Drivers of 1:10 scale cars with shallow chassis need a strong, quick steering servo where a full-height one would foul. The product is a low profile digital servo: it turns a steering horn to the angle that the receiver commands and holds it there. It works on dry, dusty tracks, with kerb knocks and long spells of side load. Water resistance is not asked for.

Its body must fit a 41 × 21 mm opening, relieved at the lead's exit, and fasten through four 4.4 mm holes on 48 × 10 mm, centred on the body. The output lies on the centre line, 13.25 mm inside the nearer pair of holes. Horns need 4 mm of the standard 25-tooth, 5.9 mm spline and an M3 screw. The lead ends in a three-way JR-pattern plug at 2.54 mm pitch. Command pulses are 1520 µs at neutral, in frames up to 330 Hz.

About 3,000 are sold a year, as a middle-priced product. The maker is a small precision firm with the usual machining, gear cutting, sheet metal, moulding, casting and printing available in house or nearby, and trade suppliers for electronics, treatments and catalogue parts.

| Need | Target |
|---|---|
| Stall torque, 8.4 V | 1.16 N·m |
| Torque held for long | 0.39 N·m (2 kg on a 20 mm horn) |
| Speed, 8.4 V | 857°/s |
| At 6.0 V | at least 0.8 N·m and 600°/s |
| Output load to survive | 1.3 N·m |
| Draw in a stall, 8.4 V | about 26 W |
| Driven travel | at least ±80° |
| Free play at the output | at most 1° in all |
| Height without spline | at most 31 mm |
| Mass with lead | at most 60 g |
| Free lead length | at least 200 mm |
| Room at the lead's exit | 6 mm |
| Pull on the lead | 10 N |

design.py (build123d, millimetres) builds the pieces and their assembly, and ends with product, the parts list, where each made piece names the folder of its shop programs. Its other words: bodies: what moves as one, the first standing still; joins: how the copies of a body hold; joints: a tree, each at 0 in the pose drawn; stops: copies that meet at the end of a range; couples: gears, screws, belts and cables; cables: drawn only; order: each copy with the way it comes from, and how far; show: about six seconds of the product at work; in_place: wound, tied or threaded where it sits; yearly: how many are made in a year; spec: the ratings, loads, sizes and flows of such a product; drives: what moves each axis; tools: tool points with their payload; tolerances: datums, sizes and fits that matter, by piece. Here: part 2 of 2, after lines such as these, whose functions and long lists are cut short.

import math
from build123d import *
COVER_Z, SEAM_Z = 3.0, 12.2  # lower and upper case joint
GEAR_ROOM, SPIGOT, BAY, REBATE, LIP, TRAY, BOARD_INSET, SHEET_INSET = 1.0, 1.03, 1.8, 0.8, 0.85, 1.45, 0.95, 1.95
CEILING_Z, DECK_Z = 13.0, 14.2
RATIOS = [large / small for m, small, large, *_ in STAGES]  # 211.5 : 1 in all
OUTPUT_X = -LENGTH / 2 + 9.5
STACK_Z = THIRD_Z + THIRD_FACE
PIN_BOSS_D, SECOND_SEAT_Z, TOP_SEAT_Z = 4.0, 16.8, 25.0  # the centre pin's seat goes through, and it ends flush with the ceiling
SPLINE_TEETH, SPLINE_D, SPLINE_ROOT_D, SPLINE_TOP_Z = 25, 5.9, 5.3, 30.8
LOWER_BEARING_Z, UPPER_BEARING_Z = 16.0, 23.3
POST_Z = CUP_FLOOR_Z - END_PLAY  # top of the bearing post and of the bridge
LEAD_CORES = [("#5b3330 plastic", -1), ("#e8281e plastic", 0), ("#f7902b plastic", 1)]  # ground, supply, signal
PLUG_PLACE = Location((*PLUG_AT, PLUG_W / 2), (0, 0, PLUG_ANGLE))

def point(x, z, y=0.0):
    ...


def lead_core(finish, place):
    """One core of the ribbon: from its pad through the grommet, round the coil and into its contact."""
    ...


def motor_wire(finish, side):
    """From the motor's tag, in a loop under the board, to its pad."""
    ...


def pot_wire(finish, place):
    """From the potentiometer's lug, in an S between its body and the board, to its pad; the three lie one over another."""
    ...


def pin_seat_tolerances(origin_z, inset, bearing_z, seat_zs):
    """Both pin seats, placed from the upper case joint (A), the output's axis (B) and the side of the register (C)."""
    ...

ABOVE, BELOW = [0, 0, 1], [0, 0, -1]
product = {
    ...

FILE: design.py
    "couples": [
        {"follows": "third gear", "drive": "output", "ratio": -RATIOS[3], "between": ["Third pinion-1", "Output gear-1"]},
        {"follows": "second gear", "drive": "third gear", "ratio": -RATIOS[2], "between": ["Second pinion-1", "Third wheel-1"]},
        {"follows": "first gear", "drive": "second gear", "ratio": -RATIOS[1], "between": ["First pinion-1", "Second wheel-1"]},
        {"follows": "rotor", "drive": "first gear", "ratio": -RATIOS[0], "between": ["Motor pinion-1", "First wheel-1"]},
    ],
    "drives": [{"joint": "output", "by": ["Motor-1", "Motor rotor-1"], "rated": 0.39, "peak": 1.16, "speed": 857, "brake": False}],
    # The load is a pull of 2 kg on the user's 20 mm horn, not a weight on the spline
    "tools": [{"on": "Output gear-1", "at": point(OUTPUT_X, SPLINE_TOP_Z), "payload_kg": 2}],
    # Rail VBAT: 6.0 to 8.4 V, 3.1 A at stall, from the receiver by the red and brown cores to J1; it feeds the bridge Q1 to Q4.
    # Rail +3V3: from the regulator U2, 10 mA; it feeds the controller U1 and the potentiometer.
    # U1 drops to a third of full drive, 1 A, once the output has stood blocked for half a second.
    # U1's watchdog has its own clock and resets U1 within 0.1 s of a hang; resistors on the gates then hold the bridge off.
    # Command: pulses of 1520 us at neutral, by the orange core to J1 and U1.
    # Motor: from the bridge by two wires at J2 and J3. Potentiometer: three wires at J4, its wiper to U1's converter.
    # The cores and wires end at their pads; their stripped ends, soldered through the holes, are left out
    # There is no brake and no stop button: taking the supply away frees the output.
    "cables": [
        *[lead_core(finish, place) for finish, place in LEAD_CORES],
        motor_wire("red plastic", 1), motor_wire("black plastic", -1),
        pot_wire("red plastic", -1), pot_wire("white plastic", 0), pot_wire("black plastic", 1),
    ],
    # The potentiometer goes in with its wires on and its blade along X; the output gear follows with its stop pin toward the lead.
    # The lead is threaded through the grommet, and the wires are soldered to the board while it lies beside the case.
    # Meshes and pins are greased, and all eight screws go in with thread lock.
    "order": [
        {"put": ["Middle case-1"]},
        {"put": ["Centre pin-1", "Second pin-1"], "from": ABOVE, "travel": 12},
        {"group": "motor", "steps": [{"put": ["Motor-1", "Motor rotor-1"]}, {"put": ["Motor pinion-1"], "from": ABOVE, "travel": 5}]},
        {"put": ["@motor"], "from": BELOW, "travel": 20},
        {"put": ["Small screw-1", "Small screw-2"], "from": ABOVE, "travel": 10},
        {"put": ["Potentiometer-1", "Potentiometer shaft-1"], "from": BELOW, "travel": 25},
        {"put": ["Small screw-3", "Small screw-4"], "from": BELOW, "travel": 18},
        {"put": ["Board-1"], "from": BELOW, "travel": 10},
        {"put": ["Grommet-1"], "from": BELOW, "travel": 10},
        {"group": "first gear", "steps": [{"put": ["First wheel-1"]}, {"put": ["First pinion-1"], "from": ABOVE, "travel": 5}]},
        {"put": ["@first gear"], "from": ABOVE, "travel": 15},
        {"group": "second gear", "steps": [{"put": ["Second wheel-1"]}, {"put": ["Second pinion-1"], "from": ABOVE, "travel": 6}]},
        {"put": ["@second gear"], "from": ABOVE, "travel": 15},
        {"group": "output", "steps": [{"put": ["Output gear-1"]}, {"put": ["Stop pin-1"], "from": ABOVE, "travel": 15},
                                      {"put": ["Bearing outer ring-1", "Bearing inner ring-1"], "from": BELOW, "travel": 6}]},
        {"put": ["@output"], "from": ABOVE, "travel": 15},
        {"group": "third gear", "steps": [{"put": ["Third pinion-1"]}, {"put": ["Third wheel-1"], "from": ABOVE, "travel": 5}]},
        {"put": ["@third gear"], "from": ABOVE, "travel": 18},
        {"group": "top", "steps": [{"put": ["Top case-1"]},
                                   {"put": ["Bearing outer ring-2", "Bearing inner ring-2"], "from": BELOW, "travel": 18}]},
        {"put": ["@top"], "from": ABOVE, "travel": 25},
        {"group": "cover", "steps": [{"put": ["Bottom cover-1"]}, {"put": ["Insulating sheet-1"], "from": ABOVE, "travel": 6}]},
        {"put": ["@cover"], "from": BELOW, "travel": 10},
        {"put": [f"Case screw-{k}" for k in (1, 2, 3, 4)], "from": BELOW, "travel": 22},
        {"put": ["Label-1"], "from": ABOVE, "travel": 8},
        {"group": "plug", "steps": [{"put": ["Plug housing-1"]},
                                    {"put": [f"Contact-{k}" for k in (1, 2, 3)], "from": list(PLUG_PLACE.x_axis.direction), "travel": 15}]},
        {"put": ["@plug"], "from": ABOVE, "travel": 35},
        {"put": ["Twist tie-1"], "in_place": "tied"},
    ],
    "show": [
        {"move": {"output": 45}, "seconds": 0.8},
        {"move": {"output": -45}, "seconds": 1.2},
        {"move": {"output": 85}, "seconds": 1.4},
        {"move": {"output": -85}, "seconds": 1.7},
        {"move": {"output": 0}, "seconds": 0.9},
    ],
    # In each piece the pin seats, the output's seat and the register are cut in one set-up, and masked for anodising.
    "tolerances": {
        "Middle case": pin_seat_tolerances(COVER_Z, SPIGOT, LOWER_BEARING_Z, (DECK_Z, (SECOND_SEAT_Z + POST_Z) / 2)),
        "Top case": pin_seat_tolerances(SEAM_Z, GEAR_ROOM, UPPER_BEARING_Z, [(STACK_Z + TOP_SEAT_Z) / 2] * 2),
    },
    "spec": {
        "grams": 52,
        "volts": 8.4,
        "watts": 26,
        "mates": [["Output gear-1", "M3"]],
        "loads": [{"joint": "output", "newton_metres": 1.3}],
    },
}
